**Robotic pool cleaner: product brief**

**Who it is for**
- Owners of in-ground family pools who don't want to brush and vacuum by hand.
- We make pool equipment and already sell the poolside supply and its floating cable. Our dealers do the repairs.

**What it does**
- A corded robot that drives over floor and walls, scrubs them, and filters the water as it goes.
- It sinks unaided and lands the right way up.
- It climbs to the waterline and can scrub sideways along it.

**Targets**
- Volume: 25,000 a year.
- Works cost: at most €220, without supply and cable.
- Size, ready to use: at most 480 long, 500 wide and 520 mm high.
- Mass: at most 11 kg dry, without cable.
- Driving speed: at least 10 m/min.
- Filtered flow: at least 15 m³/h with clean filters, holding back dust of 5 µm.

**Must fit**
- Supply: 24 V DC at the robot, 120 W in normal work, never over 6 A.
- Cable: 9 mm across, three cores, 18 m long. It must not twist up over a cleaning cycle.

**Loads and environment**
- Lifted out by hand full of water: 200 N.
- Cord pull to IEC 60335-1: 100 N, none of it on the electrical connection.
- IP68, in water up to 4 m deep.
- Chlorinated or salt water, and strong sun.

**Safety and care**
- A child's test finger, 8.6 mm across, must not reach the pump's moving blades through the outlet.
- The owner empties and rinses the filter by hand, without tools.
- A dealer replaces any wearing part with a screwdriver.

The designer's answer:

## What the pool asks for

Three cases size the machine.

- **On the wall.** The pump's jet presses the robot on. At 17 m³/h (4.72 l/s) through a 68 mm duct with a 16 mm hub, the water rises at 1.38 m/s and pushes with at least 4.72 × 1.38 = 6.5 N; the outlet grille can only speed it up. The robot must therefore weigh only a few newtons in water, so floats are as important as motors.
- **Nosing out of shallow water.** I allow 40 N of pull: half of 11 kg on a 30° slope (27 N), plus brush and cable drag.
- **Lifted out.** 200 N on the handle, 100 N on each foot.

## Layout

| Choice | Taken | Alternative | Why it loses |
|---|---|---|---|
| Drive | One gearmotor per side; a track turns both rollers | A gearmotor on each of four roller halves | Two more motors add 1.5 kg and two more sealed shafts |
| Dry space | One box for three motors and the board | A sealed pod for each | Four housings, and wet cable joints between them |
| Filter | Two cartridges lifted out of the top | A bag behind a hatch in the floor | The owner must turn over up to 11 kg |
| Outlet | One upright pump in the middle | Jets at the ends | They drive the robot, but don't press it on |

The box lies across the body between the cartridges. The rollers stand 346 mm apart and are 84 mm across, which makes the length 430 mm.

## From motor to floor

Each 20 W gearmotor gives 1.3 N m at 75 rpm. Its pulley has 14 teeth and the end wheels have 19.

- **Needed:** 20 N a side at the 42 mm roller, so 20 × 0.042 × 14/19 = 0.62 N m.
- **Speed:** 14 teeth × 10.7 mm × 75 rpm = 11.2 m/min at the track. The sponge rings, which reach the floor beside it, run at 14.6 m/min.
- **Bearing:** a 6901 on a stub of the side plate carries the pulley's outer end, so the motor shaft isn't a cantilever.

The TPU track is moulded short, so that it is stretched over fixed wheels and should need no tensioner. How much tension is left once the TPU has crept is to be tested; it may call for a shorter track. At full pull its slack run could climb out of the pulley. A hood stands about 1 mm over the lugs, less than the 3 mm height of the teeth, and stops that.

Each roller is split in the middle, so the sides can turn against each other. All four halves are the same. The brush sleeve closes with five tabs and unbuttons from its tube.

## Moving the water

The pump motor gives 50 W at 3,000 rpm, which is 50/314 = 0.159 N m. It turns a three-bladed impeller of 66 mm directly. Each blade spans 76°, 228° in all, so none overlaps the next and the mould opens along the axis. I expect 16 to 17 m³/h, still to be tested.

Four panels of 2 µm pleated cloth give about 0.3 m², so water passes at some 16 mm/s. Walls round the filter bays reach up to the lids; without them the pump would draw through the seams.

The grille's outer openings are too wide for the finger test. Two rings on the guide vanes below leave gaps of 7.0 and 7.8 mm.

## Keeping three shafts dry

All three motors have the same face, so one turned stainless flange serves them all. It centres the motor, holds two lip seals in line with the shaft and leads heat into the water. The cost target favours this: one part at 75,000 a year instead of two designs.

The box is glass-filled polypropylene. Its 0.3 litres of wall weigh about 0.34 kg, against 0.8 kg in aluminium, which would also need protection from salt. An air test at 0.5 bar lifts the lid with 0.05 × 102 × 257 = 1,300 N, or 82 N on each of 16 screws.

## A handle that also steers

Two foam floats in the handle displace 0.39 litres each and lift 7.7 N together, before their own weight. Each foot slides 80 mm along a notched, curved guide. Set about 70 mm apart over 347 mm, the feet skew the handle by 11°. The floats then pull askew, and the robot works sideways along the waterline.

In lifting, the weakest section of each steel pin is its 5.5 mm neck: 100 N × 13 mm / 16.3 mm³ = 80 MPa. Even all 200 N on one foot gives 160 MPa, under the 205 MPa or so at which annealed 316 yields. Ribs lead the moment on into the arm.

## Cable and current

A two-part clamp grips the cable and bears under the bridge, so that a pull goes into the bridge and not into the plug. A swivel with slip rings takes out the twist. At their full ratings the motors draw 3.2 + 2 × 0.9 = 5.0 A, which is 120 W, and the board adds up to 0.07 A. Driving needs only 0.62 N m, about 0.5 A a side, so normal work takes 3.2 + 2 × 0.5 + 0.07 = 4.3 A, or 102 W. The board cuts the pump's pulses at 5.7 A; two stalled tracks take 5.4 A.

## Materials and processes

At 25,000 a year moulds pay for nearly every shape. Walls are mostly 2.5 mm, with 0.6° of draft.

| Pieces | Material | Process |
|---|---|---|
| Tub, brush tubes, impeller guide, panel frames | ABS | Injection moulding; side slides for the tub |
| Covers, lids, upper frame, handle | ASA, for the sun | Injection moulding |
| Guides, sliders, wheels, bushes | Acetal, runs wet without grease | Injection moulding |
| Motor box, its lid, cable clamp | PP-GF30 | Injection moulding |
| Impeller | PA6-GF30 | Injection moulding, stepped parting |
| Cartridges | PP | Injection moulding |
| Tracks; brushes | TPU; TPE | Moulding |
| Intake flaps; drain flaps | Silicone; EPDM | Pressing; die cutting |
| Motor flanges, handle pins | Stainless 316 | Turning |
| Ballast, two bars of 30 × 170 × 4 mm | Stainless 316 | Sawing, drilling |
| Floats | Closed-cell foam | Foam moulding |

ABS is used where the sun doesn't reach, because it is cheaper than ASA. Motors, seals, bearings, plug and swivel are bought.

## Building and repairing it

1. Fit board and gearmotors in the box, and the pump motor in its lid. Plug the leads, close the box and test it with air.
2. Add impeller and guide, lower this unit into the tub with its ballast and floats, and screw it down from below.
3. Fit rollers, pulleys, tracks and side plates, then the cartridges.
4. Plug in the cable and close its clamp.
5. Screw on the handle with its guides, then covers, upper frame, lids and end panels.

A dealer reaches a track by taking off a side cover and a side plate, with a screwdriver.

## Check against the brief

| Target | Verdict |
|---|---|
| 25,000 a year | The processes suit it; cycle times and assembly hours are still to be worked out |
| €220 | Not costed, which must be done before release; shared flanges, common roller halves and ABS inside serve it |
| 480 × 500 × 520 mm | Met with the handle upright: about 430 × 450 × 460 |
| 11 kg | To be weighed; the budget is 10 kg |
| 10 m/min | Met: 11.2 at the slower surface |
| 15 m³/h | To be tested; 16 to 17 expected |
| 5 µm dust | To be tested at the frame joints; the cloth is rated 2 µm |
| 24 V, 120 W, 6 A | Met for 120 W, with 102 W in normal work; the 6 A limit is to be tested, as the pump is cut only at 5.7 A |
| 9 mm cable, three cores | Met: clamp and strain relief are bored 9 mm; plug, socket and swivel have three poles |
| Cable doesn't twist | Swivel fitted; to be tested |
| 200 N lift | Pins hold; handle, guides and tub to be tested |
| 100 N cord pull | To be tested; the clamp's grip must keep it off the plug |
| IP68, 4 m | To be tested under 4 m of water, shafts turning. The seals' lips face the water and may lift under 0.5 bar of air from inside; the air test must then press from outside |
| Chlorine, salt, sun | To be tested, acetal first: chlorine attacks it, so its grade hangs on the result |
| Sinks, lands upright | To be tested; about 4 N in water expected |
| Walls and waterline | To be tested |
| Test finger | To be tested with a jointed finger; straight down, the widest gap is 7.8 mm |
| Filter without tools | Met: lids, cartridges and turn buttons work by hand |
| Wearing parts by screwdriver | Missed for the shaft seals, which are pressed in, and for the motors: both need a new air test; tracks, wheels and brushes need only a screwdriver, though a sponge ring needs the roller out. The spare part for either is therefore the whole motor unit, already tested with air; it costs far more than loose seals, but goes in with a screwdriver while its box stays shut. Whether that will do is still to be asked of the dealers |

**Weak spots.** Wall grip is the tightest: holding 4 N with 5.8 to 6.5 N of jet needs friction of 0.6 to 0.7. If wet tiles give less, the body floats must grow. Rings and track lugs run at different speeds, so one of them scrubs where both touch; if that wears the rings too fast, the lugs must be made shorter. Some inside corners of the upper frame and of the handle's front are still sharp in the model; they must be rounded before the moulds are cut, each by a radius still to be worked out that clears the parts beside it, and still belong first in the load test.

design.py (build123d, millimetres) builds the pieces and their assembly, and ends with product, the parts list, where each made piece names the folder of its shop programs. Its other words: bodies: what moves as one, the first standing still; joins: how the copies of a body hold; joints: a tree, each at 0 in the pose drawn; after: joints that move first; holds_by: the pair that keeps a setting, or hand, or load; lifts_off: kept on by its weight, or free to be pulled out; stops: copies that meet at the end of a range; loops: pins that close a linkage; couples: gears, screws, belts and cables; followers: pushed along until they touch; rolls: how it runs on the floor; springs: their two ends; cables: drawn only; order: each copy with the way it comes from, and how far; show: about six seconds of the product at work; comes_out: pulls right out; along: threaded on before the wire is fixed; beside: lies by the product; limbs: a latch, tab or flap that bends as part of its piece; yearly: how many are made in a year; spec: the ratings, loads, sizes and flows of such a product; turn: leaves its place by turning; drives: what moves each axis. Part 1 of 4:

FILE: design.py
"""Tracked robotic pool cleaner. x forward, y to its left, z up; right-hand pieces are drawn, left-hand ones mirrored."""
import functools
import math
from bisect import bisect

from build123d import *


# ---- Mouldings
WALL = 2.5
DRAFT = 0.6
LEAN = math.tan(math.radians(DRAFT))
SHUT = 3.5          # draft where steel shuts on steel
SHUT_LEAN = math.tan(math.radians(SHUT))
CORNER_R, ROOT_R = 1.2, 0.7     # inside corners between two walls, and at the root of a rib
SEAM = 0.5          # gap between two covers
RIM_GAP = 0.25      # between the rims that close the pump's suction room and what lies over them

# ---- Body skin, as rings from the floor up: rear x, front x, half width, fullness, heights from rear to front
STATIONS = {3: (-1, 0, 1), 7: (-1, -0.8, -0.5, -0.18, 0.27, 0.65, 1)}
RINGS = [
    (-200, 200, 188, 20, (-44, -44, -44)),
    (-200, 200, 188, 20, (-28, -28, -28)),
    (-200, 200, 188, 20, (-12, -12, -8, -4, -8, -12, -12)),
    (-200, 200, 188, 20, (1, 3, 16, 25, 16, 5, 1)),           # skirt
    (-200, 200, 188, 20, (9, 12, 29, 41, 29, 16, 9)),
    (-201, 201, 188, 20, (14, 17, 35, 47, 35, 21, 14)),       # foot of the arch
    (-208, 208, 200, 20, (20, 24, 42, 55, 43, 29, 20)),       # its lower crest
    (-210, 210, 202, 18, (30, 34, 53, 66, 54, 40, 30)),
    (-211, 211, 203, 16, (45, 51, 74, 90, 75, 57, 45)),
    (-207, 207, 202, 14, (59, 66, 96, 114, 95, 73, 59)),
    (-204, 204, 201, 13, (67, 74, 106, 126, 104, 81, 67)),    # its upper crest
    (-199, 198, 194, 10, (79, 84, 113, 132, 111, 89, 79)),
    (-188, 193, 190, 7.5, (102, 107, 130, 146, 126, 109, 104)),  # aprons over the rollers
    (-160, 169, 187, 4.6, (123, 133, 150, 160, 148, 128, 117)),
    (-157, 168, 186, 3.7, (150, 158, 167, 173, 166, 147, 132)),
    (-156, 167, 185, 3.4, (178, 184, 147)),                   # foot of the band
    (-154, 166, 184, 3.4, (198, 198, 164)),
    (-150, 163, 179, 3.3, (216, 214, 182)),
    (-140, 153, 167, 3.2, (231, 226, 198)),
    (-124, 135, 147, 3.0, (242, 236, 215)),
    (-101, 109, 117, 2.7, (250, 245, 230)),
    (-76, 81, 85, 2.4, (255, 251, 241)),
    (-50, 52, 54, 2.1, (257.5, 255, 249.5)),
    (-24, 24, 24, 2, (258.5, 256.5, 254.5)),
]
SPOKES = (0, 0.22, 0.44, 0.62, 0.76, 0.86, 0.94)   # where each eighth of a ring is sampled

# ---- Seams on the skin, as seen from the side (x, z)
BAND_FOOT = [(-215, 183), (-105, 183, 400), (-50, 188), (0, 188), (55, 177), (128, 144, 130), (215, 140)]
FRONT_LID_EDGE = [(22, 275), (43, 214, 14), (105, 194, 200), (156, 176, 10), (175, 150)]
REAR_LID_EDGE = [(-40, 275), (-41, 221, 12), (-130, 209, 25), (-175, 240)]
LOBE = [(153, 16, 4), (160, 17, 10), (174, 13.5, 16), (186, 19.5, 4), (193, 19.5, 6), (214, 52, 27), (187, 75, 14), (187, 86), (215, 86)]     # round each track wheel
SKIRT = [(-x, *rest) for x, *rest in LOBE[::-1]] + [(-137, 21), (-134, 17.5), (123, 17.5), (126, 21)] + LOBE
FRONT_HALF = 104    # half width of the front panel and the front lid's tongue
REAR_HALF = 121
LIP_Z = 88          # lower edge of the aprons
TONGUE_Z, TONGUE_FLARE = 144.5, 15
TRIM_HALF, TRIM_Z0, TRIM_Z1 = 100, 127.5, 142
ROLLER_MOUTH = [(60, -20), (60, LIP_Z - 0.5), (146, LIP_Z - 0.5, 8), (155, 92.5, 10), (182, 92.5, 22), (182, -20)]   # (half width, z)
TAB_X, TAB_Z, TAB_W = (-108, -35, 35, 98), 20.3, 11
OUTLET_RIM = 48

# ---- Rollers and tracks
ROLLER_X, ROLLER_R = 173, 42

# ---- Handle slots: an arc about a point under the floor
SLOT_CENTRE, SLOT_R = (-23, -39), 230
SLOT_TILT, SLOT_SPAN = 6, 11.3      # its middle from the vertical, and half its length, in degrees
FOOT_ANGLE = 2                      # where the handle's feet stand
GUIDE_H, GUIDE_FACE = 26, 187.5

# ---- Handle, about its pivot: the outline of a side (x, z, corner radius) and the flank's half width by height
HANDLE_SIDE = [(13.5, -13, 13.5), (23, 70, 500), (23, 180, 400), (16, 248.5, 45), (-69, 267.5, 5), (-82, 246, 25), (-81, 229, 5), (-33, 194, 50), (-19, 100, 500), (-14.5, -13, 13.5)]
HANDLE_FLANK = [(-30, 210), (0, 214), (55, 224), (120, 224), (190, 219), (240, 211), (285, 200)]
HANDLE_WINDOW = [(199.5, -40), (199.5, 15, 60), (204, 60, 200), (198, 187, 34), (100, 200, 800), (0, 202)]   # (half width, z)
HANDLE_WALL, FLANK_R = 1.8, 330
WINDOW_FLARE = [(-95, 2.5), (0, 0), (8, 0.4), (15, 1.8), (21, 5), (27, 11)]     # (x, by how much the window is wider there)
GRIP_NOTCH = [(27, 217, 76), (20, 228, 70), (11, 233.5, 66.6), (0, 235, 66), (-11, 231, 66.6), (-20, 220, 67.2), (-25, 203, 67.6), (-27, 185, 68), (-95, 180, 76)]     # (x, floor, half width)
GRIP_STEPS = [(0, 235.9), (4.5, 235.2), (8, 234.5), (10.8, 233.7), (13, 231)]     # four treads along the grip: (x, z) where each begins, and the foot of the last


HANDLE_AT = (SLOT_CENTRE[0] + SLOT_R * math.sin(math.radians(FOOT_ANGLE)), SLOT_CENTRE[1] + SLOT_R * math.cos(math.radians(FOOT_ANGLE)))
FOOT_BOSS_Y, FOOT_SEAT_Y, PIN_D, PIN_END, PIN_BALL_Y, PIN_BALL_D = 194, 203.5, 8, 203.3, 173.5, 11
FOOT_RIB_AT, FOOT_RIB_T, FOOT_RIB_Y, FOOT_RIB_PEAK, FOOT_RIB_END = 7.5, 1.8, 209.3, (30, 215), (100, 204)     # they lead the pin's 2.7 N m into the arm's flanges; (z, y)
CAP_SCREW_Z, CAP_SCREW_Y, CAP_BOSS_Y, CAP_SINK, CAP_TAB_W = 130, 201.2, 205, 7, 9
FLOAT_SIDE = [(16.5, 205, 3), (12.5, 245, 36), (-67, 263, 3), (-78, 245, 20), (-77.5, 231, 3), (-42, 205, 3)]
FLOAT_Y, FLOAT_LENGTH, FLOAT_PEG = 142, 104, (-25, 232)

# ---- Screws: thread-forming, with their pilot and clearance holes
PILOT, CLEAR = {2.9: 2.3, 3.5: 2.8, 4.2: 3.3}, {2.9: 3.2, 3.5: 3.9, 4.2: 4.6}
FRAME_SCREWS, FRAME_SCREW_Y, FRAME_SEAT_Z, WELL_NOTCH = (-80, 86), 157, 178, 4.8     # in wells under the lids
COVER_LUG_Z, COVER_LUG_W = 156, 11     # the frame's screws pass through two lugs of each side cover
COVER_SCREWS, COVER_SCREW_Y = (-72, 52), 180.5     # two more are driven from below, between track and skirt
FRONT_SCREW, REAR_SCREW = (84, 131.5), (92, 165)    # (y, z)
FRONT_BOSS_X, REAR_BOSS_X = 154, -144
TRIM_X, TRIM_R, TRIM_T = 168.3, 760, 3.2
HOOK_Y, HOOK_Z, HOOK_L, HOOK_W, HOOK_T = 48, 132.4, 9, 8, 1.35     # they hold the trim, and let go when it is prised off
LOUVRE_Z, LOUVRE_H, LOUVRE_SPANS = (108, 115, 122), 3.5, ((-108, -40), (-34, 34), (40, 108))

# ---- Outlet, cable entry, filter bays and lid hinges
GRILLE_R, GRILLE_Z, GRILLE_H, DUCT_R, DUCT_Z = 33.5, 243, 6, 34, 230
CABLE_AT, CABLE_SEAT_Z, CABLE_D, RELIEF_HOLE = (-14, 55), 258.2, 9, 21     # the plug passes the relief's hole
CLAMP_Z, CLAMP_H, CLAMP_SCREW_X, CLAMP_EAR, CLAMP_BITE = 249.5, 12, 11, 3, 0.6     # its ears bear under the bridge
RELIEF_BORE, CLAMP_SPIGOT, CLAMP_BEAD = 16, 4.2, 0.6     # its spigot snaps into the relief's mouth, and so locks that in the bridge
GATE_POCKET = (7, 0.6)     # width and depth of the recess that takes a gate's vestige
BRIDGE_RIB_AT, BRIDGE_RIB_Z = 14.3, 236
BRIDGE_VENT_X, CLAMP_VENT_W = -33, 6     # the air under the bridge leaves by a notch in each rib, a slot in the clamp's spigot and the relief's slits
BAY_X, CARTRIDGE_DEPTH, CARTRIDGE_HALF = (78, -99), 48, 118     # front and rear bay
COAMING_HALF, COAMING_Z, COAMING_T = 123.3, 185, 2.7
FRONT_HINGE, FRONT_LUG_Y, REAR_HINGE, REAR_HINGE_Y, NECK_W = (152.5, 154), (96.2, 103.3), (-144.5, 205), 45, 4.4
HINGE_PIN_D, GROOVE_SWELL, FORK_GAP, FORK_BARB, FRONT_LUG_T = 3, 0.1, 3.2, 0.25, 3.7     # the lids' pins snap into forks
JAW_ROOT, JAW_T, JAW_FLEX = 6, 2, 2.3     # one jaw of a fork springs by 0.3: its root behind the pin, its thickness, degrees
FRONT_FORK_Y = (sum(FRONT_LUG_Y) - FRONT_LUG_T) / 2
FRONT_PIN, REAR_PIN = (10, 6.6, 10), (12, 4, 8)     # length, and where the grooves begin and end
LID_OPEN = {"front": 90.5, "rear": 91}     # where each meets its stop
FINGER_DIPS, FINGER_DIP_Y = [[(47, 219), (54, 203, 3), (69, 198.5, 3), (78, 211)], [(-69, 225), (-61, 212, 3), (-46, 213.5, 3), (-43, 228)]], 163
LATCH_Y, LATCH_W, LATCH_Z = 99, 24, {"front": 208.3, "rear": 214.2}
LATCH_RAMP = {"front": 0.6, "rear": 1.4}    # rise of the barb: the front one swings away from its edge

# ---- Handle guides and sliders
GUIDE_BACK, GUIDE_LUG_Y, GUIDE_LUGS = 155.6, 167.5, [(-52, -22), (52, -22)]
SLOT_H, RAIL_H, RAIL_Y, TOOTH_Y, GUIDE_TEETH = 20.5, 16.1, 170, 181, (-10, -5, 0, 5, 10)
SLIDER_H, SLIDER_FACE, CATCH_ANGLE, CATCH_Y, CATCH_BALL, CATCH_FLOOR = 15.6, 178.4, 2.6, 174, 5, -6
CATCH_ROOF, CATCH_LEDGE_Y = 9, CATCH_Y + 2     # deep in the upper notches the ball runs on a ledge, which keeps its centre in the slider's bore
CATCH_SPRING = {"wire": 0.7, "outer": 4.8, "active_coils": 8, "free_length": 14.3}
SLIDER_BACK = GUIDE_BACK - 2.4
PIN_NECK, PIN_THREAD, PIN_DRILL, PIN_FLAT, SLIDER_LIP = 5.5, 11, 14, PIN_D / 2 - 1.05, PIN_BALL_Y + 2.6

# ---- Tracks: two teeth inside to each lug outside
TRACK_Y0, TRACK_Y1, TRACK_T, LUG_H, LUG_PITCH, LUG_AT, TOOTH_H = 154, 177, 3, 8, 21.4, 158, 3
LUG_W, TOOTH_W = (4.5, 7.5), (5.6, 3.4)     # at root and tip
TRACK_PRESS = 0.8     # it is drawn this far into every wheel: 9 mm short, which is 32 N of tension
WHEEL_TEETH, WHEEL_PITCH_R, RIM_BORE, FLANGE_R, FLANGE_Y = 19, 32.5, 52, 34.5, 177.5
FLOOD_HOLE_R = (12.5, 22.5)     # two circles of holes in an end wheel: into the tube, and into the room inside its rim
PULLEY_AT, PULLEY_TEETH, PULLEY_PITCH_R = (-30, 124), 14, 24
IDLERS, IDLER_R, IDLER_POST = [(31, 117), (-91, 117)], 24, 10
PLATE_Y, BEARING, BEARING_PRESS, SEAT_STOCK = 180.2, (12, 24, 6), 0.07, 0.3     # side plate; a 6901 bearing
PLATE_T, POST_SPIGOT, HOOD_GAP, HOOD_T, HOOD_SPAN = 2.8, 1.2, 0.8, 2.2, 140     # the hood over the lugs keeps the teeth in the pulley
POST_SLOTS = (0, 1)     # one post locates the plate, and the other only clocks it
DRIVE_PIN_Y, DRIVE_PIN_D, DRIVE_HEX, PIN_PLAY, PIN_LEAD = (139.2, 153.5, 170), 13.5, 14, 0.1, 9

# ---- Brushes, by distance from the middle
TUBE_Y0, TUBE_Y1, TUBE_AF, TUBE_WALL, TUBE_CORNER = 4.5, 150.5, 42, 2.4, 3     # octagonal tube
SLEEVE_Y0, SLEEVE_Y1, SLEEVE_R, BRUSH_ROWS = 6, 149, 24.5, 10
RING_Y0, RING_Y1, RING_BORE = 95, 121, 46     # stretched over the sleeve
FINGER_Y = (13, 28, 43, 58, 73, 88, 128, 142)
SEAM_TABS, SEAM_AT, SEAM_W, SLEEVE_STRETCH = (20.5, 50.5, 80.5, 108, 135), 2.9, 1, 0.6     # the stretch over the tube draws the tabs shut
SEAM_TAB = [(1.9, 0), (1.9, 4), (3.9, 4), (3.9, 7.4)]     # half of one: (along the roller, round it)
JOURNAL_D, BUSH_D, BUSH_Y0, BUSH_Y1, AXLE_D, AXLE_L = 10, 16, 180.4, 190, 8, 40
SUPPORT_R, SUPPORT_SCREW = 33, (104, 8)

# ---- Chassis tub, at its floor
FLOOR_Z, TUB_FRONT, TUB_REAR, TUB_HALF = 17, 112.5, -128.5, 150.5
TUB_PLAN = [(TUB_FRONT, TUB_HALF - 10), (TUB_FRONT - 10, TUB_HALF), (TUB_REAR + 26.5, TUB_HALF), (TUB_REAR, TUB_HALF - 26.5)]
TUB_REAR_TOP = 207.5      # the rest of the rim follows the frame and the front lid
ARM_Y, ARM_H, SHELF_Y = 180.6, 32, 185
INTAKE_Y, INTAKE_W, INTAKE_L, DRAIN_Y, DRAIN_D = 61, 16, 96, -66, 46     # front bay; the rear one is turned half round
DRAIN_FLAP, FLAP_SPIGOT = (DRAIN_D + 6, 1.5), (5.8, 1.3)     # diameter and height; the screw seats on the spigot
BOX_FEET, BOX_FOOT_Y, BOX_FOOT_Z, BOX_FOOT_D, FOOT_SOCKET_H = (-45, 19), 114, 46, 8.3, 2.5     # each foot stands in a socket
FOOT_PLAY, FOOT_SLOT, FOOT_HOLE = (0.2, 1), (0, 1.6), 4.8     # rear and front, right and left: the rear right socket locates the box, the rear left one clocks it
END_RIB_T, END_RIB_EDGE = 2.2, 70
END_RIBS = {1: ((84, 14, 8), (182.5, 22, 8)), -1: ((84, 12, 5), (182.5, 17, 5))}     # across the end walls, against 3 kPa of suction: z, depth in the middle and at the ends
WALL_RIB_AT, WALL_RIB_Y, WALL_RIB_TOP = 4, 139.5, 190     # a pair inside the wall behind each boss of the handle guides
BALLAST, BALLAST_X, BALLAST_Z, BALLAST_HOLE_Y = (30, 170, 4), (-42, 16), 29, 70
BODY_FLOAT_HALF, BODY_FLOAT_Z, BODY_FLOAT_PEG = 69, (87, 180), (51, 106)
BODY_FLOATS = (114.3, -130.3)     # x of each; they leave 4 N of weight in water

# ---- Filter cartridges
CARTRIDGE_Z, CARTRIDGE_H, GRIP_HALF, GRIP_H, PANEL_T, PLEAT_PITCH = 28, 168, 36, 24, 9, 6
CARTRIDGE_WALL, RAIL_OUT, RAILS = 3.2, 3.8, {1: 3.6, -1: 2}     # the rail at the intake's end is thicker, so that it goes in one way round only
PANEL_FACE, PANEL_SKIRT, PANEL_RIM, TONGUE_H = 1.8, 1.6, 1.4, 6.5     # the cartridge's tongue lies in a groove between skirt and rim
PANEL_INSET, PANEL_ROOT = CARTRIDGE_WALL + 0.35, 0.6     # of the rim that holds the cloth; the radius at its root clears the tongue
PANEL_LUG_X, PANEL_LUG_T, PANEL_LUG_W, PANEL_TAB_W, PANEL_TAB_H = 20.2, 2.4, 12, 8, 3.5     # two lugs below, two tabs above
PANEL_WAIST = PANEL_LUG_X - CARTRIDGE_DEPTH / 2 + PANEL_T     # their outer face, over the panel's back
BUTTON_Y, BUTTON_R, BUTTON_W, BUTTON_POST, BUTTON_RING = 68, 20.7, 12, (7, 6.6), (7, 1.5)     # turn buttons
BUTTON_HUB = 0.15 + 0.8 * BUTTON_RING[1]
FLAP_NIBS, FLAP_NIB_X, FLAP_ROOT_X = (-36, 0, 36), -12.5, -8.5

# ---- Motor unit: the box at its rim
BOX_X0, BOX_X1, BOX_HALF, BOX_Z0, BOX_Z1, BOX_WALL, BOX_FLANGE = -62.5, 38.5, 128, 56, 160, 3, 9.5
BOX_X, BOX_LID_T, CORD, GROOVE_R = (BOX_X0 + BOX_X1) / 2, 3, 3, 0.6
BOX_RIBS, BOX_SCREW_OUT, END_SCREW_X = (-95, -55, -15, 15, 55, 95), 6, 40     # a screw on each rib and two at each end keep the cord seal squeezed
BOX_SCREWS = [(x, y) for x in (BOX_X0 - BOX_SCREW_OUT, BOX_X1 + BOX_SCREW_OUT) for y in BOX_RIBS] + [(BOX_X + a * END_SCREW_X, b * (BOX_HALF + BOX_SCREW_OUT)) for a in (-1, 1) for b in (-1, 1)]
BOX_BOSS_D, BOX_PILOT_L, BOX_LUG_X, BOX_LUG_Z = 6, 12, BOX_X - END_SCREW_X, 146.5     # over a port the boss is a lug, which the port's slide can form
CLIP_Y, CLIP_L, CLIP_SLOT = 33, 24, (2, 5)
LID_RIBS = (-127, -103, -79, -55, -30.4, 30.4, 56, 82, 104, 127)     # against half a bar; the outer ones hold the cord seal down
GEARMOTOR_Y, GEARMOTOR_D, GEARMOTOR_L, GEARMOTOR_SQUARE, SHAFT_D, SHAFT_END = 124.3, 52, 88, 48, 8, 147.5
PUMP_D, PUMP_L = 63, 78
MOTOR_PILOT, MOTOR_BOLT_R = (22, 2), 16     # all three motors have this face: a pilot 22 h8, and four M4 on a circle of 32
PORT_D, PORT_L, PORT_PEG_R, PORT_PEG_D = 44, 7, 24.7, 3     # the opening for a motor flange, and the two pegs that take its torque
COLLAR_D, COLLAR_T, SEAL_BOSS_D, FLANGE_RING, FLANGE_RING_Z = 55, 2.5, 21, (41, 2), 3     # the O-ring is squeezed by 22%
SEAL, SEAL_Z, SEAL_LEAD = (8, 16, 5), 2.8, (0.3, 0.8)     # two in a bore 16 H8 with a lead-in, to ISO 6194
FLANGE_HOLES = (4.3, PORT_PEG_D + 0.3)
PORT_PLAY = 0.25     # the screws seat the flange on the motor, never on the moulded wall
COLLAR_FACE, FLANGE_L = PORT_L + PORT_PLAY + COLLAR_T, SEAL_Z + 2 * SEAL[2] + 1
IMPELLER_Z, IMPELLER_R, IMPELLER_SEAT, IMPELLER_TOP = 194, 33, 199, 212
BLADE_SPAN, BLADE_RISE, BLADE_CAMBER, BLADE_T, BLADE_EDGE = 76, 8, 1.1, 2, 0.8     # for 16 to 17 m3/h at the motor's rated speed and torque
SHROUD_Z0, SHROUD_LEG_R, SHROUD_LEG_Z, SHROUD_WAIST, VANE_Z = 192, 43, 176, 206, 219
GUARD_RINGS = (17, 25.5)     # on the vanes under the grille's outer openings: gaps under 8 keep a child's finger from the blades
SOCKET_AT, SOCKET_Z, SOCKET_D, SOCKET_WALL, SOCKET_RING = (13, 56), 168, 20, 4, (23, 1.5)     # off the cable's entry, which leaves slack under the clamp
BOARD, BOARD_CORNER, BOARD_Z, BOARD_HOLES = (170, 76, 1.6), 3, 67, (79, 32)     # lies lengthwise in the box
BOARD_PLUGS = {"supply": (64, -27), "left motor": (62, -11), "right motor": (-50, -27), "pump": (-68, -11)}     # on the board
SWIVEL_AT, SWIVEL_D, SWIVEL_L = (20, 262), 30, 110


# ================================================================ helpers

def through(xs, ys, x):
    """The value at x on a smooth curve through (xs, ys) that never overshoots them."""
    rates = [(b - a) / (q - p) for a, b, p, q in zip(ys, ys[1:], xs, xs[1:])]
    slopes = [rates[0], *(2 * p * q / (p + q) if p * q > 0 else 0 for p, q in zip(rates, rates[1:])), rates[-1]]
    k = min(max(bisect(xs, x) - 1, 0), len(xs) - 2)
    h = xs[k + 1] - xs[k]
    t = (x - xs[k]) / h
    return (1 + 2 * t) * (1 - t) ** 2 * ys[k] + t * (1 - t) ** 2 * h * slopes[k] + t * t * (3 - 2 * t) * ys[k + 1] + t * t * (t - 1) * h * slopes[k + 1]


def rounded(corners):
    """A closed wire through corners (u, v) or (u, v, radius)."""
    points, runs = [Vector(*c[:2]) for c in corners], []
    for k, (corner, p) in enumerate(zip(corners, points)):
        back, on = (points[k - 1] - p).normalized(), (points[(k + 1) % len(points)] - p).normalized()
        if len(corner) < 3 or corner[2] <= 0:
            runs.append((p, None, p))
            continue
        half = math.radians(back.get_angle(on)) / 2
        reach = corner[2] / math.tan(half)
        runs.append((p + back * reach, p + (back + on).normalized() * corner[2] * (1 / math.sin(half) - 1), p + on * reach))
    edges = []
    for (a, mid, b), (following, _, _) in zip(runs, runs[1:] + runs[:1]):
        edges += [Edge.make_three_point_arc(a, mid, b)] if mid is not None else []
        edges += [Edge.make_line(b, following)]
    return Wire(edges)


def outline(corners):
    """The face inside rounded(corners), looking up."""
    turn = sum(a[0] * b[1] - a[1] * b[0] for a, b in zip(corners, corners[1:] + corners[:1]))
    return Face(rounded(corners if turn > 0 else corners[::-1]))


def grown(corners, by):
    """The corners of the same outline, larger all round by this much."""
    way = math.copysign(1, sum(a[0] * b[1] - a[1] * b[0] for a, b in zip(corners, corners[1:] + corners[:1])))
    points, out = [Vector(*c[:2]) for c in corners], []
    for k, (corner, p) in enumerate(zip(corners, points)):
        a, b = (p - points[k - 1]).normalized(), (points[(k + 1) % len(points)] - p).normalized()
        m, n = Vector(a.Y, -a.X) * way, Vector(b.Y, -b.X) * way
        q = p + (m + n) * (by / (1 + m.dot(n)))
        out.append((q.X, q.Y, *([max(corner[2] + by * math.copysign(1, a.cross(b).Z * way), 0.5)] if len(corner) > 2 else [])))
    return out


def both_sides(half):
    """A symmetric outline from the corners of its half at u >= 0."""
    return half + [(-c[0], *c[1:]) for c in half[::-1] if c[0]]


def oblong(half, z0, z1, radius):
    return outline([(-half, z0, radius), (half, z0, radius), (half, z1, radius), (-half, z1, radius)])


def long_hole(d, extra, turn=0):
    """A round of diameter d, drawn out by extra in the direction turn."""
    with BuildSketch() as s:
        SlotOverall(d + extra, d, rotation=turn) if extra else Circle(d / 2)
    return s.face()


def side(y):
    """The sketch plane (x, z) at this distance right of the middle; it faces outward."""
    return Plane.XZ.offset(y)


def level(z):
    return Plane.XY.offset(z)


def across(x):
    """The sketch plane (y, z) at x."""
    return Plane.YZ.offset(x)


def slab(x0, x1, y0, y1, z0, z1):
    return Solid.make_box(abs(x1 - x0), abs(y1 - y0), abs(z1 - z0), Plane((min(x0, x1), min(y0, y1), min(z0, z1))))


def prism(face, plane, depth, draft=0.0):
    """A face laid on a plane and drawn out by depth (backward, if negative); it narrows by the draft."""
    face = plane * face.faces()[0]
    way = plane.z_dir * depth
    face = face if face.normal_at().dot(way) > 0 else -face
    return Solid.extrude_taper(face, way, draft) if draft else Solid.extrude(face, way)


def post(at, way, d, length, draft=0.0):
    """A round boss, pin or core pin of diameter d at its root."""
    plane = Plane(at, z_dir=way)
    return Solid.make_cone(d / 2, d / 2 - length * math.tan(math.radians(draft)), length, plane) if draft else Solid.make_cylinder(d / 2, length, plane)


def boss(at, way, d, bore, length):
    """A hollow boss of diameter d at its tip, which widens toward its root."""
    return post(at, way, d, length, -DRAFT) - post(at, way, bore, length)


def rib(corners, y0, y1, root):
    """A plate with this side outline, between y0 and y1 at the height root; it thins from there by the draft."""
    tip = max((c[1] for c in corners), key=lambda z: abs(z - root))
    tip, (y0, y1) = tip + math.copysign(1, tip - root), sorted((y0, y1))
    lean, back = (tip - root) * math.copysign(math.tan(math.radians(DRAFT)), tip - root), 2 * root - tip
    return prism(outline(corners), side(-y0 + 2), y0 - y1 - 4) & prism(outline([(y0 - lean, back), (y1 + lean, back), (y1 - lean, tip), (y0 + lean, tip)]), across(-300), 600)


def inside_corners(part, where):
    """The sharp inside edges of a part, if their middles pass this test."""
    normals, corners = {}, []
    for face in part.faces():
        for edge in face.edges():
            if where(edge @ 0.5):
                normal = face.normal_at(edge @ 0.5)
                if normals.setdefault(edge, normal).cross(normal).dot(edge % 0.5) > 0.5:
                    corners.append(edge)
    return ShapeList(corners)


def polar(r, degrees, about=(0, 0)):
    return about[0] + r * math.cos(math.radians(degrees)), about[1] + r * math.sin(math.radians(degrees))


def left(shape):
    return shape.mirror(Plane.XZ)


X, Y, Z = Vector(1, 0, 0), Vector(0, 1, 0), Vector(0, 0, 1)


# ================================================================ skin

def ring_point(ring, u, v):
    rear, front, half, full, heights = ring
    size = (abs(u) ** full + abs(v) ** full) ** (1 / full)
    u, v, stations = u / size, v / size, STATIONS[len(heights)]
    z = through(stations, heights, u) if len(heights) > 3 else heights[1] + (heights[2] - heights[0]) / 2 * u + ((heights[2] + heights[0]) / 2 - heights[1]) * u * u
    return Vector((front + rear) / 2 + (front - rear) / 2 * u, -half * v, z)


@functools.cache
def skin_net():
    """Points and outward normals of the skin's right half, two rows to a ring."""
    eighth = [*SPOKES, 1]
    quarter = [(1, s) for s in eighth] + [(s, 1) for s in SPOKES[::-1]]
    ways = quarter + [(-u, v) for u, v in quarter[-2::-1]]

    def column(u, v):
        """Up the body: a curve that the rings steer."""
        steer = [ring_point(ring, u, v) for ring in RINGS]
        steer = [steer[0] * 2 - steer[1], *steer, steer[-1] * 2 - steer[-2]]
        points = []
        for a, b, c, d in zip(steer, steer[1:], steer[2:], steer[3:]):
            points += [((a + b * 4 + c) / 6, c - a), ((a + b * 23 + c * 23 + d) / 48, (c - b) * 5 + d - a)]
        return points + [(steer[-2], steer[-1] - steer[-3])]

    columns = []
    for u, v in ways:
        before, here, after = (column(u - turn * v, v + turn * u) for turn in (-0.01, 0, 0.01))
        columns.append([(p, up.cross(b[0] - a[0]).normalized()) for a, (p, up), b in zip(before, here, after)])
    return list(zip(*columns))


@functools.cache
def skin(depth=0.0):
    """The body as one solid, this far under its outer face."""
    net, wires, runs = skin_net(), [], [0.0]
    middle = [p for p, n in net[len(net) // 2 - 4]]
    for a, b in zip(middle, middle[1:]):
        runs.append(runs[-1] + (b - a).length)
    for k, row in enumerate(net):
        points = [p - n * depth for p, n in row]
        if k == 0:
            points = [Vector(p.X, p.Y, RINGS[0][4][0] - depth) for p in points]
        if k == len(net) - 1:
            points = [p - Z * depth for p, n in row]
        half = Edge.make_spline(points, [Y * (points[1].Y / runs[1]), Y * (points[-2].Y / (runs[-2] - runs[-1]))], parameters=runs, scale=False)
        wires.append(Wire([half, left(half)]))
    return Solid.make_loft(wires)


# ================================================================ covers

def wide(corners, half=230):
    """What lies inside a side outline, right across the body."""
    return prism(outline(corners), side(half), -2 * half)


def band_foot(rise):
    return [(c[0], c[1] + rise, *c[2:]) for c in BAND_FOOT]


def slot_face(height, span=SLOT_SPAN):
    """The curved slot about its own middle; its arc's centre lies below."""
    with BuildSketch() as s:
        SlotArc(Edge.make_three_point_arc(*(polar(SLOT_R, 90 + a, (0, -SLOT_R)) for a in (span, 0, -span))), height)
    return s.face()


def slot_place():
    """Where the right guide lies; its y is the body's."""
    x, z = polar(SLOT_R, 90 - SLOT_TILT, SLOT_CENTRE)
    return Location((x, 0, z), (0, SLOT_TILT, 0))


def guide_room(by=0.0):
    return prism(slot_face(GUIDE_H + 1.2 + 2 * by), side(230), -460).moved(slot_place())


def under_guide(by=0.0, splay=0.0):
    """Keeps the frame's notch open below, so that it drops over the guides."""
    (x0, z0), (x1, z1) = (polar(SLOT_R, 90 - SLOT_TILT + way * SLOT_SPAN, SLOT_CENTRE) for way in (1, -1))
    r = GUIDE_H / 2 + 0.55 + by
    return wide([(x0 - r, z0), (x0 - r - splay * (z0 - 160), 160), (x1 + r + splay * (z1 - 160), 160), (x1 + r, z1)])


def roller_mouth(way):
    """The opening before a roller: way 1 in front, -1 behind."""
    return prism(outline([(-y, *rest) for y, *rest in ROLLER_MOUTH]), across(way * 145), way * 90)


def cover_holes():
    """Through the right cover's lugs, from above; and through its screw blocks, from below, with a slot that keeps the skin from sinking."""
    above = [post((x, -FRAME_SCREW_Y, COVER_LUG_Z - 1), Z, CLEAR[4.2], 5) for x in FRAME_SCREWS]
    below = [hole for x in COVER_SCREWS for hole in (post((x, -COVER_SCREW_Y, TAB_Z + 1), Z, PILOT[3.5], 13), slab(x - 2, x + 2, 0.9 - SHELF_Y, -SHELF_Y - 0.3, TAB_Z + 1, TAB_Z + 14))]
    return above, below


@functools.cache
def make_right_cover():
    with BuildPart() as reach:
        with BuildSketch(side(FRONT_HALF + SEAM / 2)):
            add(outline(SKIRT + band_foot(-SEAM / 2)[::-1]))
        extrude(amount=120)
        add([slab(-230, 0, 0, -REAR_HALF - SEAM / 2, 0, 250), roller_mouth(1), roller_mouth(-1), guide_room()], mode=Mode.SUBTRACT)
        with BuildSketch(side(170)):
            with Locations([(x, TAB_Z + 1.1) for x in TAB_X]):
                Rectangle(TAB_W + 0.6, 2.8)
        extrude(amount=40, mode=Mode.SUBTRACT)
    with BuildPart() as room:
        add(skin(WALL))
        for x in FRAME_SCREWS:
            add(prism(oblong(COVER_LUG_W / 2, COVER_LUG_Z + 0.04, COVER_LUG_Z + WALL - 0.04, 0), side(FRAME_SCREW_Y - 4.1), 36, -DRAFT).moved(Location((x, 0, 0))), mode=Mode.SUBTRACT)
        for x in COVER_SCREWS:
            add(prism(oblong(3.7, TAB_Z + 2.4, TAB_Z + 12, 0), side(COVER_SCREW_Y - 3.6), 14, -DRAFT).moved(Location((x, 0, 0))), mode=Mode.SUBTRACT)
        keepers = [(x, -BUSH_Y1 - 1.9, ROLLER_R) for x in (-ROLLER_X, ROLLER_X)]
        add([post(at, -Y, BUSH_D + 3, 30, -1) - post(at, -Y, BUSH_D, 30, 1) for at in keepers], mode=Mode.SUBTRACT)      # they keep the bushes in their forks
    with BuildPart() as cover:
        add(reach.part)
        add(skin(), mode=Mode.INTERSECT)
        add(room.part, mode=Mode.SUBTRACT)
        add([hole for holes in cover_holes() for hole in holes], mode=Mode.SUBTRACT)
    return cover.part


@functools.cache
def make_left_cover():
    with BuildPart() as cover:
        add(make_right_cover())
        mirror(about=Plane.XZ, mode=Mode.REPLACE)
    return cover.part


def front_lid_outline():
    return FRONT_LID_EDGE + [(215, 150), (215, 275)]


def rear_lid_outline():
    return REAR_LID_EDGE + [(-175, 275)]


def lid_recesses(by=0.0):
    """Where the frame steps down under the lids and the finger dips, larger by this much."""
    with BuildPart() as recess:
        add(wide(grown(front_lid_outline(), by)))
        add(post((2, 0, 200), Z, 2 * (OUTLET_RIM + 0.5 - by), 90, DRAFT), mode=Mode.SUBTRACT)
        add(wide(grown(rear_lid_outline(), by)))
        beyond = prism(outline([(by - FINGER_DIP_Y - 4, 190), (by - FINGER_DIP_Y + 4, 235), (-220, 235), (-220, 190)]), across(-100), 200)
        dips = [wide(grown(dip, by)) & beyond for dip in FINGER_DIPS]
        add([*dips, *map(left, dips)])
    return recess.part


def tongue(half, foot):
    """The front lid's tongue, which flares into its sides."""
    slope = math.tan(math.radians(22))
    corners = both_sides([(half - 1, foot - 30), (half, 186 + FRONT_HALF - half, TONGUE_FLARE), (half + 32, 193 + FRONT_HALF - half), (half + 32, 230)])
    return Solid.extrude(across(125) * outline(corners), Vector(70, 0, -70 * slope)) & slab(120, 200, -200, 200, foot, 250)


def front_lid_reach(by=0.0):
    """The front lid's share of the skin: it lies on the frame's step, and its tongue hangs down to the trim."""
    with BuildPart() as reach:
        add(wide(grown(front_lid_outline(), -SEAM - by)).moved(Location((0, 0, 0.05 - SEAM))))
        add(tongue(FRONT_HALF - SEAM / 2 - by, TONGUE_Z + by))
        add(post((2, 0, 200), Z, 2 * (OUTLET_RIM + SEAM + by), 90), mode=Mode.SUBTRACT)
    return reach.part


def rear_lid_reach(by=0.0):
    """The rear lid's share; its rear edge stands clear of the frame, to swing over it."""
    *ahead, (x, z, radius), (end, top) = REAR_LID_EDGE
    return wide(grown([*ahead, (x + 4.5, z + 0.6, radius), (end + 4.5, top + 0.6), (end, 275)], -SEAM - by)).moved(Location((0, 0, 0.05 - SEAM)))


def frame_wells():
    return [(x, y) for x in FRAME_SCREWS for y in (-FRAME_SCREW_Y, FRAME_SCREW_Y)]


def fork_mouth():
    """Half of the fork that a lid's pin snaps into, from its floor over the barb to its lead-in: (way in, half width) about the pin."""
    r = FORK_GAP / 2
    return [(-r, r - 0.9), (0.9 - r, r), (0.7, r), (1.3, r - FORK_BARB), (1.9, r - FORK_BARB), (4, r + 0.4)]


def rear_fork_spans():
    return [(y + s * (NECK_W / 2 + 0.2), y + s * (NECK_W / 2 + 3.5)) for y in (-REAR_HINGE_Y, REAR_HINGE_Y) for s in (1, -1)]


def rear_forks():
    """Two to each pin of the rear lid: they hang from the band and open upward, and their front jaw springs."""
    (x, z), mouth = REAR_HINGE, fork_mouth()
    r, foot = FORK_GAP / 2, z - JAW_ROOT - 2.6
    jaw = [(x + 0.4, z - r), (x + 0.45, z - JAW_ROOT), (x + r - 0.05, z - JAW_ROOT), *((x + w, z + u) for u, w in mouth[2:]), (x + r + JAW_T - 0.2, z + 4), (x + r + JAW_T, foot)]
    shank = [(x - 3.5, foot), (x - 25, z + 22), (x - 2.2, z + 22)] + [(x - w, z + u) for u, w in mouth[::-1]]
    return [rib(jaw + shank, *span, z + 22) for span in rear_fork_spans()]


def fork_windows():
    """Through the deck over the rear forks, for the pins to pass."""
    x, z = REAR_HINGE
    foot, high, long = z + 4.5, 20, REAR_PIN[0] + 0.8
    window = outline([(x - 2.2, foot), (x + 3.9, foot), (x + 3.9, foot + high), (x - 2.2 - high * SHUT_LEAN, foot + high)])
    return [prism(window, side(y + long / 2), -long) for y in (-REAR_HINGE_Y, REAR_HINGE_Y)]


def bay_openings():
    with BuildPart() as openings:
        with BuildSketch(level(130)):
            with Locations([(x, 0) for x in (*BAY_X, BAY_X[0] + 26)]):
                RectangleRounded(CARTRIDGE_DEPTH + 3, 2 * CARTRIDGE_HALF + 3, 3)
            for x, turn in bays():      # notches for the cartridges' rails
                for end, thickness in RAILS.items():
                    with Locations((x, turn * end * CARTRIDGE_HALF)):
                        Rectangle(thickness + 1.2, 2 * RAIL_OUT + 2.4)
        extrude(amount=150)
        add([tongue(FRONT_HALF + SEAM / 2, 135), slab(TUB_FRONT - 4, TUB_FRONT + 17, -COAMING_HALF, COAMING_HALF, 130, 280)])
        add([slab(REAR_HINGE[0] - 3.8, BAY_X[1], y - NECK_W / 2 - 0.3, y + NECK_W / 2 + 0.3, 130, 280) for y in (-REAR_HINGE_Y, REAR_HINGE_Y)])
        add(fork_windows())
    return openings.part


def coamings():
    """Walls round the bays, from the deck to the lids, so that the pump draws through the filters and not through the seams."""
    reach = (CARTRIDGE_DEPTH + 3) / 2
    with BuildPart() as walls:
        for x0, x1 in ((BAY_X[0] - reach - 3, 150), (BAY_X[1] - reach - 0.2, BAY_X[1] + reach + 3)):
            plan = [(x0, -COAMING_HALF, 3), (x1, -COAMING_HALF, 3), (x1, COAMING_HALF, 3), (x0, COAMING_HALF, 3)]
            add(prism(outline(grown(plan, COAMING_T)), level(COAMING_Z), 75, DRAFT))
            add(prism(outline(grown(plan, 75 * LEAN + 0.05)), level(COAMING_Z + 75), -75, DRAFT), mode=Mode.SUBTRACT)
        add([slab(TUB_FRONT + 4, 160, -160, 160, 150, 280), bay_openings()], mode=Mode.SUBTRACT)
        add(lid_recesses(1), mode=Mode.INTERSECT)
        add(skin(WALL + RIM_GAP), mode=Mode.INTERSECT)
    return walls.part


@functools.cache
def make_upper_frame():
    wells = [post((x, y, FRAME_SEAT_Z + RIM_GAP), Z, 13, 42, -1) for x, y in frame_wells()]
    wells += [post((x, y, COVER_LUG_Z + WALL), Z, 8.2, FRAME_SEAT_Z - COVER_LUG_Z, -DRAFT) for x, y in frame_wells()]      # spacers down to the covers' lugs
    with BuildPart() as spared:     # the deck under the lids, and what hangs from it
        add(lid_recesses(WALL))
        with BuildSketch(Plane.XZ):
            Polygon((0, DUCT_Z), (DUCT_R + WALL, DUCT_Z), (DUCT_R + WALL + 0.3, GRILLE_Z + 4), (DUCT_R + 7, 262), (0, 262), align=None)
        revolve(axis=Axis.Z)
        add(wells + rear_forks())
        add([rib([(-45, CLAMP_Z), (BRIDGE_VENT_X, CLAMP_Z, 2), (BRIDGE_VENT_X + 3, BRIDGE_RIB_Z), (45, BRIDGE_RIB_Z), (45, 262), (-45, 262)], y - 0.9, y + 0.9, 262) for y in (CABLE_AT[1] - BRIDGE_RIB_AT, CABLE_AT[1] + BRIDGE_RIB_AT)])
    with BuildPart() as room:
        add(skin(WALL))
        add(spared.part, mode=Mode.SUBTRACT)
    with BuildPart() as frame:
        add(wide(band_foot(SEAM / 2) + [(215, 280), (-215, 280)]))
        add(wells)
        add([guide_room(), under_guide(), bay_openings(), lid_recesses()], mode=Mode.SUBTRACT)
        add(skin(), mode=Mode.INTERSECT)
        add(room.part, mode=Mode.SUBTRACT)
        add(coamings())
        add([post((*CABLE_AT, CABLE_SEAT_Z - 4), Z, RELIEF_HOLE + 9, 4, 3), post((*CABLE_AT, CABLE_SEAT_Z - 4), -Z, RELIEF_HOLE + 9, CABLE_SEAT_Z - 4 - CLAMP_Z, 3)])
        with BuildSketch(Plane.XZ):     # funnel, seat of the grille and the duct under it
            Polygon((0, DUCT_Z - 1), (DUCT_R, DUCT_Z - 1), (DUCT_R - 0.2, GRILLE_Z - 2.2), (GRILLE_R - 1.8, GRILLE_Z - 1.6), (GRILLE_R - 1.8, GRILLE_Z), (GRILLE_R + 0.4, GRILLE_Z), (GRILLE_R + 0.9, GRILLE_Z + GRILLE_H - 2), (DUCT_R + 5, 262), (0, 262), align=None)
        revolve(axis=Axis.Z, mode=Mode.SUBTRACT)
        add([post((*CABLE_AT, 240), Z, RELIEF_HOLE, 30), post((*CABLE_AT, CABLE_SEAT_Z - 4), -Z, RELIEF_HOLE + 4, 10, -3)], mode=Mode.SUBTRACT)
        add([post((x, y, FRAME_SEAT_Z + WALL), Z, 8.8, 50, -1).fuse(post((x, y, FRAME_SEAT_Z + WALL + 1), -Z, CLEAR[4.2], 25, -DRAFT)) for x, y in frame_wells()], mode=Mode.SUBTRACT)
    return frame.part


def latch_edge(end):
    """Where a lid's latches catch: x and z of the deck's lower edge, and the way to the bridge."""
    x, way = dict(zip(("front", "rear"), bays()))[end]
    return x - way * (CARTRIDGE_DEPTH + 3) / 2, LATCH_Z[end], -way


def lid_latches(end):
    """Two springy tabs that hang from a lid and snap under the deck."""
    x, z, way = latch_edge(end)
    section = [(x + way * u, z + v) for u, v in ((-1.8, -5), (-0.6, -5), (1.2, -2.2), (1.2, -LATCH_RAMP[end]), (-0.2, 0), (-0.2, 50), (-2.6, 50))]
    return [rib(section, y - LATCH_W / 2, y + LATCH_W / 2, z + 50) for y in (-LATCH_Y, LATCH_Y)]

def lid_fingers(end):
    """Two ribs that keep the cartridge down on its intake against the suction."""
    x, z = BAY_X[end == "rear"], CARTRIDGE_Z + CARTRIDGE_H + GRIP_H + 0.3
    return [rib([(x - 4, z), (x + 4, z), (x + 5, z + 35), (x - 5, z + 35)], y - 1, y + 1, z + 35) for y in (-GRIP_HALF + 2, GRIP_HALF - 2)]


def pin_holes(end):
    """For a lid's two pins, which are pressed in from outside through a lead-in."""
    at, inner, mouth = {"front": (FRONT_HINGE, FRONT_LUG_Y[0] - FRONT_LUG_T - 0.5, FRONT_LUG_Y[1] - 0.4), "rear": (REAR_HINGE, REAR_HINGE_Y - NECK_W / 2 - 0.8, REAR_HINGE_Y + NECK_W / 2 - 0.45)}[end]
    r = HINGE_PIN_D / 2
    return [axle(at, way) * turned([(0, inner), (r, inner), (r, mouth - 0.5), (r + 0.5, mouth + 0.2), (r + 0.5, mouth + 0.5), (0, mouth + 0.5)]) for way in SIDES]


@functools.cache
def make_front_lid():
    x, z = FRONT_HINGE
    lug = [(x - 4, z - 4, 3.9), (x + 14, z - 5), (x + 14, z + 42), (x - 6, z + 42)]
    with BuildPart() as room:
        add(skin(WALL))
        add([rib(lug, s * (y - FRONT_LUG_T), s * y, z + 42) for s in (1, -1) for y in FRONT_LUG_Y], mode=Mode.SUBTRACT)     # hinge lugs, two to a pin
        add(lid_latches("front") + lid_fingers("front"), mode=Mode.SUBTRACT)
    with BuildPart() as lid:
        add([front_lid_reach(), *lid_latches("front")])
        add(skin(), mode=Mode.INTERSECT)
        add(room.part, mode=Mode.SUBTRACT)
        fillet(inside_corners(lid.part, lambda p: p.Z > LATCH_Z["front"] + 1 and abs(abs(p.Y) - LATCH_Y) < 1 or p.X > x - 10 and abs(p.Y) < FRONT_FORK_Y), ROOT_R)      # roots of the latches and the inner lugs
        add(pin_holes("front"), mode=Mode.SUBTRACT)
    return lid.part


def swan_neck():
    """The rear lid's hinge arm: it curls round the frame's edge as the lid opens."""
    x, z = REAR_HINGE
    return [(x - 3.5, z - 3.5, 3.4), (x + 22, z - 8, 6), (x + 26, z + 45), (x - 0.2, z + 45), (x - 0.5, z + 13), (x + 13, z + 12.6, 7), (x + 13, z + 3.7, 1), (x - 3.5, z + 3.5, 3.4)]


@functools.cache
def make_rear_lid():
    necks = [rib(swan_neck(), y - NECK_W / 2, y + NECK_W / 2, REAR_HINGE[1] + 45) for y in (-REAR_HINGE_Y, REAR_HINGE_Y)] + lid_latches("rear")
    with BuildPart() as room:
        add(skin(WALL))
        add(necks + lid_fingers("rear"), mode=Mode.SUBTRACT)
    with BuildPart() as lid:
        add([rear_lid_reach(), *necks])
        add(skin(), mode=Mode.INTERSECT)
        add(room.part, mode=Mode.SUBTRACT)
        fillet(inside_corners(lid.part, lambda p: p.Z > LATCH_Z["rear"] + 15 and abs(p.Y) > GRIP_HALF + 1).filter_by(lambda edge: edge.length > LATCH_W - 1), ROOT_R)      # roots of the latches and the hinge arms
        add(pin_holes("rear"), mode=Mode.SUBTRACT)
    return lid.part


def front_wedge(half, draft):
    """What lies ahead of the tub, of this half width at the trim; it narrows forward by the draft."""
    return prism(outline([(x, s * (half - (x - TRIM_X + 10) * math.tan(math.radians(draft)))) for x, s in ((140, 1), (140, -1), (230, -1), (230, 1))]), level(LIP_Z), 150)


def trim_band(corners, half, draft=0.0):
    """A section (depth behind the trim's face, z) swept along the crown of the front, to this half width."""
    with BuildPart() as band:
        with BuildSketch(Plane.XZ):
            add(outline([(TRIM_R - depth, *rest) for depth, *rest in corners]))
        revolve(axis=Axis.Z)
    return band.part.moved(Location((TRIM_X - TRIM_R, 0, 0))) & front_wedge(half, draft)


def trim_floor(y):
    return TRIM_X - TRIM_R + math.sqrt((TRIM_R - TRIM_T) ** 2 - y * y)


def hook_way(y, by=0.0):
    """The passage of a trim hook, with room under it to bend; larger by a wall, its sleeve."""
    half, top, foot = HOOK_W / 2 + 0.3 + by, HOOK_Z + 0.15 + by, HOOK_Z - HOOK_T - 1 - by
    return outline([(y - half, foot), (y + half, foot), (y + half, top), (y - half, top)])


@functools.cache
def make_front_panel():
    y, z = FRONT_SCREW
    with BuildPart() as room:
        add(skin(WALL))
        add(trim_band([(-20, TRIM_Z0 - WALL - 0.9), (TRIM_T + 2, TRIM_Z0 - WALL), (TRIM_T + 2, 150), (-20, 150)], 110), mode=Mode.SUBTRACT)
        add([post((FRONT_BOSS_X, s * y, z), X, 10.4, 12, -1) for s in (1, -1)], mode=Mode.SUBTRACT)
        add([prism(hook_way(s * HOOK_Y, 1.7), across(trim_floor(HOOK_Y) - 1), 1 - HOOK_L, DRAFT) for s in (1, -1)], mode=Mode.SUBTRACT)
    with BuildPart() as panel:
        add(front_wedge(FRONT_HALF - SEAM / 2 + 0.1, DRAFT) & slab(140, 230, -110, 110, 0, TRIM_Z1))
        add(trim_band([(-20, TRIM_Z0 - 1), (TRIM_T, TRIM_Z0 - 0.2), (TRIM_T, 150), (-20, 150)], TRIM_HALF + 0.2, -2), mode=Mode.SUBTRACT)
        add([slab(140, x, -half, half, TRIM_Z1 - 4.2, 150) for x, half in ((230, TRIM_HALF), (159.2, FRONT_HALF + 1))], mode=Mode.SUBTRACT)
        add(prism(oblong(GATE_POCKET[0] / 2, TRIM_Z0 - 0.2 - GATE_POCKET[1], TRIM_Z0 + 1, 0), across(TRIM_X - TRIM_T), 10, -2), mode=Mode.SUBTRACT)      # under the trim's gate
        add(skin(), mode=Mode.INTERSECT)
        add(room.part, mode=Mode.SUBTRACT)
        for s in (1, -1):   # screw wells and the hooks' sleeves behind the trim
            add([post((FRONT_BOSS_X + 2, s * y, z), X, 7.1, 20, -1), post((FRONT_BOSS_X - 1, s * y, z), X, CLEAR[3.5], 5), prism(hook_way(s * HOOK_Y), across(trim_floor(HOOK_Y) - HOOK_L - 0.1), 15, DRAFT)], mode=Mode.SUBTRACT)
    return panel.part


@functools.cache
def make_front_trim():
    mid = (TRIM_Z0 + TRIM_Z1) / 2 - 0.4
    ribs = [(TRIM_T, TRIM_Z0), (0.6, TRIM_Z0), (0, TRIM_Z0 + 0.6), (0, mid - 4.2, 0.5), (1.8, mid - 3.6), (1.8, mid - 2.2), (-0.4, mid - 1.8, 1.2), (-0.4, mid + 1.8, 1.2), (1.8, mid + 2.2), (1.8, mid + 3.6), (0.8, mid + 4.2, 0.5), (0.8, TRIM_Z1 - 0.3, 0.5), (TRIM_T, TRIM_Z1 - 2)]
    root, catch = trim_floor(HOOK_Y) + 0.8, trim_floor(HOOK_Y) - HOOK_L
    hook = [(-HOOK_Z - rise, x) for x, rise in ((root, 0), (catch, 0), (catch - 0.65, 0.65), (catch - 1.3, 0.65), (catch - 3.5, -0.4), (catch - 3.5, 0.2 - HOOK_T), (root, -HOOK_T))]
    with BuildPart() as trim:
        add(trim_band(ribs, TRIM_HALF))
        add([rib(hook, y - HOOK_W / 2, y + HOOK_W / 2, root).rotate(Axis.Y, 90) for y in (-HOOK_Y, HOOK_Y)])
    return trim.part


@functools.cache
def make_rear_panel():
    y, z = REAR_SCREW
    with BuildPart() as room:
        add(skin(WALL))
        add([post((REAR_BOSS_X, s * y, z), -X, 11.5, 20, -1) for s in (1, -1)], mode=Mode.SUBTRACT)
    with BuildPart() as panel:
        add(slab(-230, -130, -REAR_HALF + SEAM / 2, REAR_HALF - SEAM / 2, LIP_Z, BAND_FOOT[0][1] - SEAM / 2))
        add([slab(-230, -130, y0, y1, height - LOUVRE_H / 2, height + LOUVRE_H / 2) for height in LOUVRE_Z for y0, y1 in LOUVRE_SPANS], mode=Mode.SUBTRACT)
        add(skin(), mode=Mode.INTERSECT)
        add(room.part, mode=Mode.SUBTRACT)
        for s in (1, -1):   # screw wells
            add([post((REAR_BOSS_X - 2, s * y, z), -X, 7.3, 20, -1), post((REAR_BOSS_X + 1, s * y, z), -X, CLEAR[3.5], 5)], mode=Mode.SUBTRACT)
    return panel.part


@functools.cache
def make_grille():
    with BuildPart() as grille:
        with BuildSketch(Plane.XZ):
            Polygon((GRILLE_R - 2.2, 0), (GRILLE_R, 0), (GRILLE_R - 0.1, GRILLE_H), (GRILLE_R - 2.1, GRILLE_H), align=None)
            Polygon((18.2, 0), (19.8, 0), (19.7, GRILLE_H - 1), (18.3, GRILLE_H - 1), align=None)
            Polygon((CLEAR[3.5] / 2, 0), (5.7, 0), (5.6, GRILLE_H), (3.8, GRILLE_H), (3.7, WALL), (CLEAR[3.5] / 2, WALL), align=None)
        revolve(axis=Axis.Z)
        spoke = prism(outline([(4.8, -0.8), (GRILLE_R - 1, -0.8), (GRILLE_R - 1, 0.8), (4.8, 0.8)]), Plane.XY, GRILLE_H - 0.5, 1)
        with PolarLocations(0, 12):
            add(spoke)
    return grille.part


@functools.cache
def make_strain_relief():
    """Ribbed sleeve on the cable; its groove snaps into the bridge, and its flange bears on a lip, clear of the frame's gate."""
    r, bore, bead = RELIEF_HOLE / 2, RELIEF_BORE / 2, CLAMP_Z + CLAMP_SPIGOT - CABLE_SEAT_Z - 1.5
    mouth = [(bore, 3), (bore, bead + 1.6), (bore + CLAMP_BEAD, bead + 0.7), (bore + CLAMP_BEAD, bead), (bore, bead - 0.1), (bore, -8)]
    with BuildPart() as relief:
        with BuildSketch(Plane.XZ):
            add(outline([(CABLE_D / 2, 50), (CABLE_D / 2, 44), *mouth, (r - 0.5, -8), (r + 1.5, -4.8), (r + 1.5, -4), (r, -4), (r, GATE_POCKET[1]), (r + 3.1, GATE_POCKET[1]), (r + 3.4, 0), (r + 4, 0), (r + 4, 2, 1), (r + 1, 4), (r - 2, 50, 1)]))
        revolve(axis=Axis.Z)
        for k in range(6):
            with Locations(Location((0, 0, 10 + 6 * k), (0, 0, 90 * (k % 2)))):
                with Locations((9, 0, 0), (-9, 0, 0)):
                    Box(12, 30, 2.5, mode=Mode.SUBTRACT)
    return relief.part


@functools.cache
def make_cable_clamp():
    """Two of these are screwed together on the cable, and take its pull into the bridge; built along z, the cable along y."""
    r, x, half, grip = CABLE_D / 2, CLAMP_SCREW_X, CLAMP_H / 2, RELIEF_BORE / 2 + 0.2
    tip = half + CLAMP_SPIGOT
    ridges = [corner for y in (-half / 2, half / 2) for corner in ((r, y - 1.2), (r - CLAMP_BITE, y - 0.3), (r - CLAMP_BITE, y + 0.3), (r, y + 1.2))]
    with BuildPart() as clamp:
        add(prism(oblong(x + 5, -half, half, 2), Plane.XY, CLAMP_EAR, DRAFT))
        add(post((0, 0.4 - half, 0), Y, CABLE_D + 5, CLAMP_H - 0.8) & prism(oblong(x, 0.5 - half, half - 0.5, 0), Plane.XY, CABLE_D, DRAFT))
        add(post((x, 0, 0), Z, 7.4, 9, 1))
        add(turned([(0, half - 2), (grip, half - 1.8), (grip, tip - 1.6), (grip + CLAMP_BEAD, tip - 1.5), (grip + CLAMP_BEAD, tip - 1.1), (grip - 0.4, tip), (0, tip + 0.1)]).rotate(Axis.X, -90) & slab(-x, x, 0, tip + 1, 0, x))
        add(turned([(0, -half - 1), (r + 0.8, -half - 1), (r, 1.2 - half), *ridges, (r, half - 1.2), (r + 1.2, tip + 1), (0, tip + 1)]).rotate(Axis.X, -90), mode=Mode.SUBTRACT)
        add([post((x, 0, 0), Z, PILOT[3.5], 10), post((-x, 0, 0), Z, CLEAR[3.5], 10)], mode=Mode.SUBTRACT)
        add(prism(oblong(CLAMP_VENT_W / 2, half - 2, tip + 2, 0), Plane.XY, CABLE_D + 1, -SHUT), mode=Mode.SUBTRACT)      # air vent
    return clamp.part


# ================================================================ handle

@functools.cache
def flank(depth):
    """All that lies inside the right cap's bulged face, this far under it."""
    wires = []
    for x in (-110, -70, -30, 10, 50):
        line = [Vector(x, depth + x * x / (2 * FLANK_R) - y, z) for z, y in HANDLE_FLANK]
        corners = [line[-1], Vector(x, 20, line[-1].Z), Vector(x, 20, line[0].Z), line[0]]
        wires.append(Wire([Edge.make_spline(line, parameters=[z for z, y in HANDLE_FLANK]), *(Edge.make_line(p, q) for p, q in zip(corners, corners[1:]))]))
    return Solid.make_loft(wires)


def handle_window(by=0.0):
    """The opening under the bar, with rounded front edges; larger by a wall, it bounds the hollow."""
    corners = both_sides(HANDLE_WINDOW[:-1] + [HANDLE_WINDOW[-1] + (() if by else (2000,))])
    sections = [across(x) * rounded(grown(corners, flare + by * (1 + flare / 12 * (x > 0)))) for x, flare in WINDOW_FLARE]
    return Solid.make_loft(sections[:2], True).fuse(Solid.make_loft(sections[1:]))


def grip_notch(by=0.0):
    """The dip between the shoulders; its floor is the top and back of the grip."""
    sections = []
    for k, (x, floor, half) in enumerate(GRIP_NOTCH):
        a, b = GRIP_NOTCH[max(k - 1, 0)], GRIP_NOTCH[min(k + 1, len(GRIP_NOTCH) - 2)]
        inward = Vector(a[1] - b[1], b[0] - a[0]).normalized() * by if k < len(GRIP_NOTCH) - 1 else Vector(0, -by)
        foot = half + by + (floor - 235) * 0.2 * (x < 0)
        dip = [(0, floor + inward.Y - 0.8 - 0.07 * (235 - floor) * (x < 0))] * bool(by)     # draft for the slides
        sections.append(across(x + inward.X) * rounded(both_sides(dip + [(foot, floor + inward.Y, 9 + by), (foot + (295 - floor) * 0.3, 295)])))
    return Solid.make_loft(sections[:4]).fuse(Solid.make_loft(sections[3:-1]), Solid.make_loft(sections[-2:], True))


def handle_hollow(share=1.0):
    """What the right slide cores out: arm, shoulder and half the grip, inside this share of the walls."""
    with BuildPart() as hollow:
        add(Solid.make_loft([side(share) * rounded(grown(HANDLE_SIDE, -HANDLE_WALL * share - 2)), side(250) * rounded(grown(HANDLE_SIDE, -HANDLE_WALL * share + 0.3))], True))
        add([handle_window(WALL * share), grip_notch(WALL * share)], mode=Mode.SUBTRACT)
    return hollow.part


def handle_holes():
    """Through the right arm: the pin's, with a flat, and that of the cap's screw."""
    return [axle((0, 0), 1) * flat_shaft(PIN_D, FOOT_BOSS_Y - 1, FOOT_BOSS_Y + 13), post((0, 2 - CAP_SCREW_Y, CAP_SCREW_Z), -Y, CLEAR[3.5], 9)]


def foot_ribs():
    """A box round the pin's screw in the right arm: its sides run on up the web, and cross ribs tie them to both flanges."""
    a, t, root, (peak, high) = FOOT_RIB_AT, FOOT_RIB_T / 2, HANDLE_WINDOW[0][0] + 1.5, FOOT_RIB_PEAK
    upright = [(a + t, root), (a + t, FOOT_RIB_Y), (0, FOOT_RIB_Y), (-peak, high), (-FOOT_RIB_END[0], FOOT_RIB_END[1]), (-FOOT_RIB_END[0], root + 2.5), (-60, root + 3.5), (-20, root + 0.3)]
    cross = [(-a, a + t, root, FOOT_RIB_Y - 0.2), (a, 14.5, root, FOOT_RIB_Y), (peak, 16.5, root + 1.5, high - 0.5)]
    with BuildPart() as ribs:
        add([rib(upright, s * a - t, s * a + t, root).rotate(Axis.X, 90).rotate(Axis.Y, 90) for s in (1, -1)])
        add([rib([(-half, y0), (half + 1, y0), (half + 1, y1), (-half, y1)], z - t, z + t, y0).rotate(Axis.X, 90) for z, half, y0, y1 in cross])
        add(slab(-a, a, -root, -FOOT_SEAT_Y, -a, a))
        add(prism(outline(grown(HANDLE_SIDE, -1)), side(root - 1), 20), mode=Mode.INTERSECT)
    return ribs.part
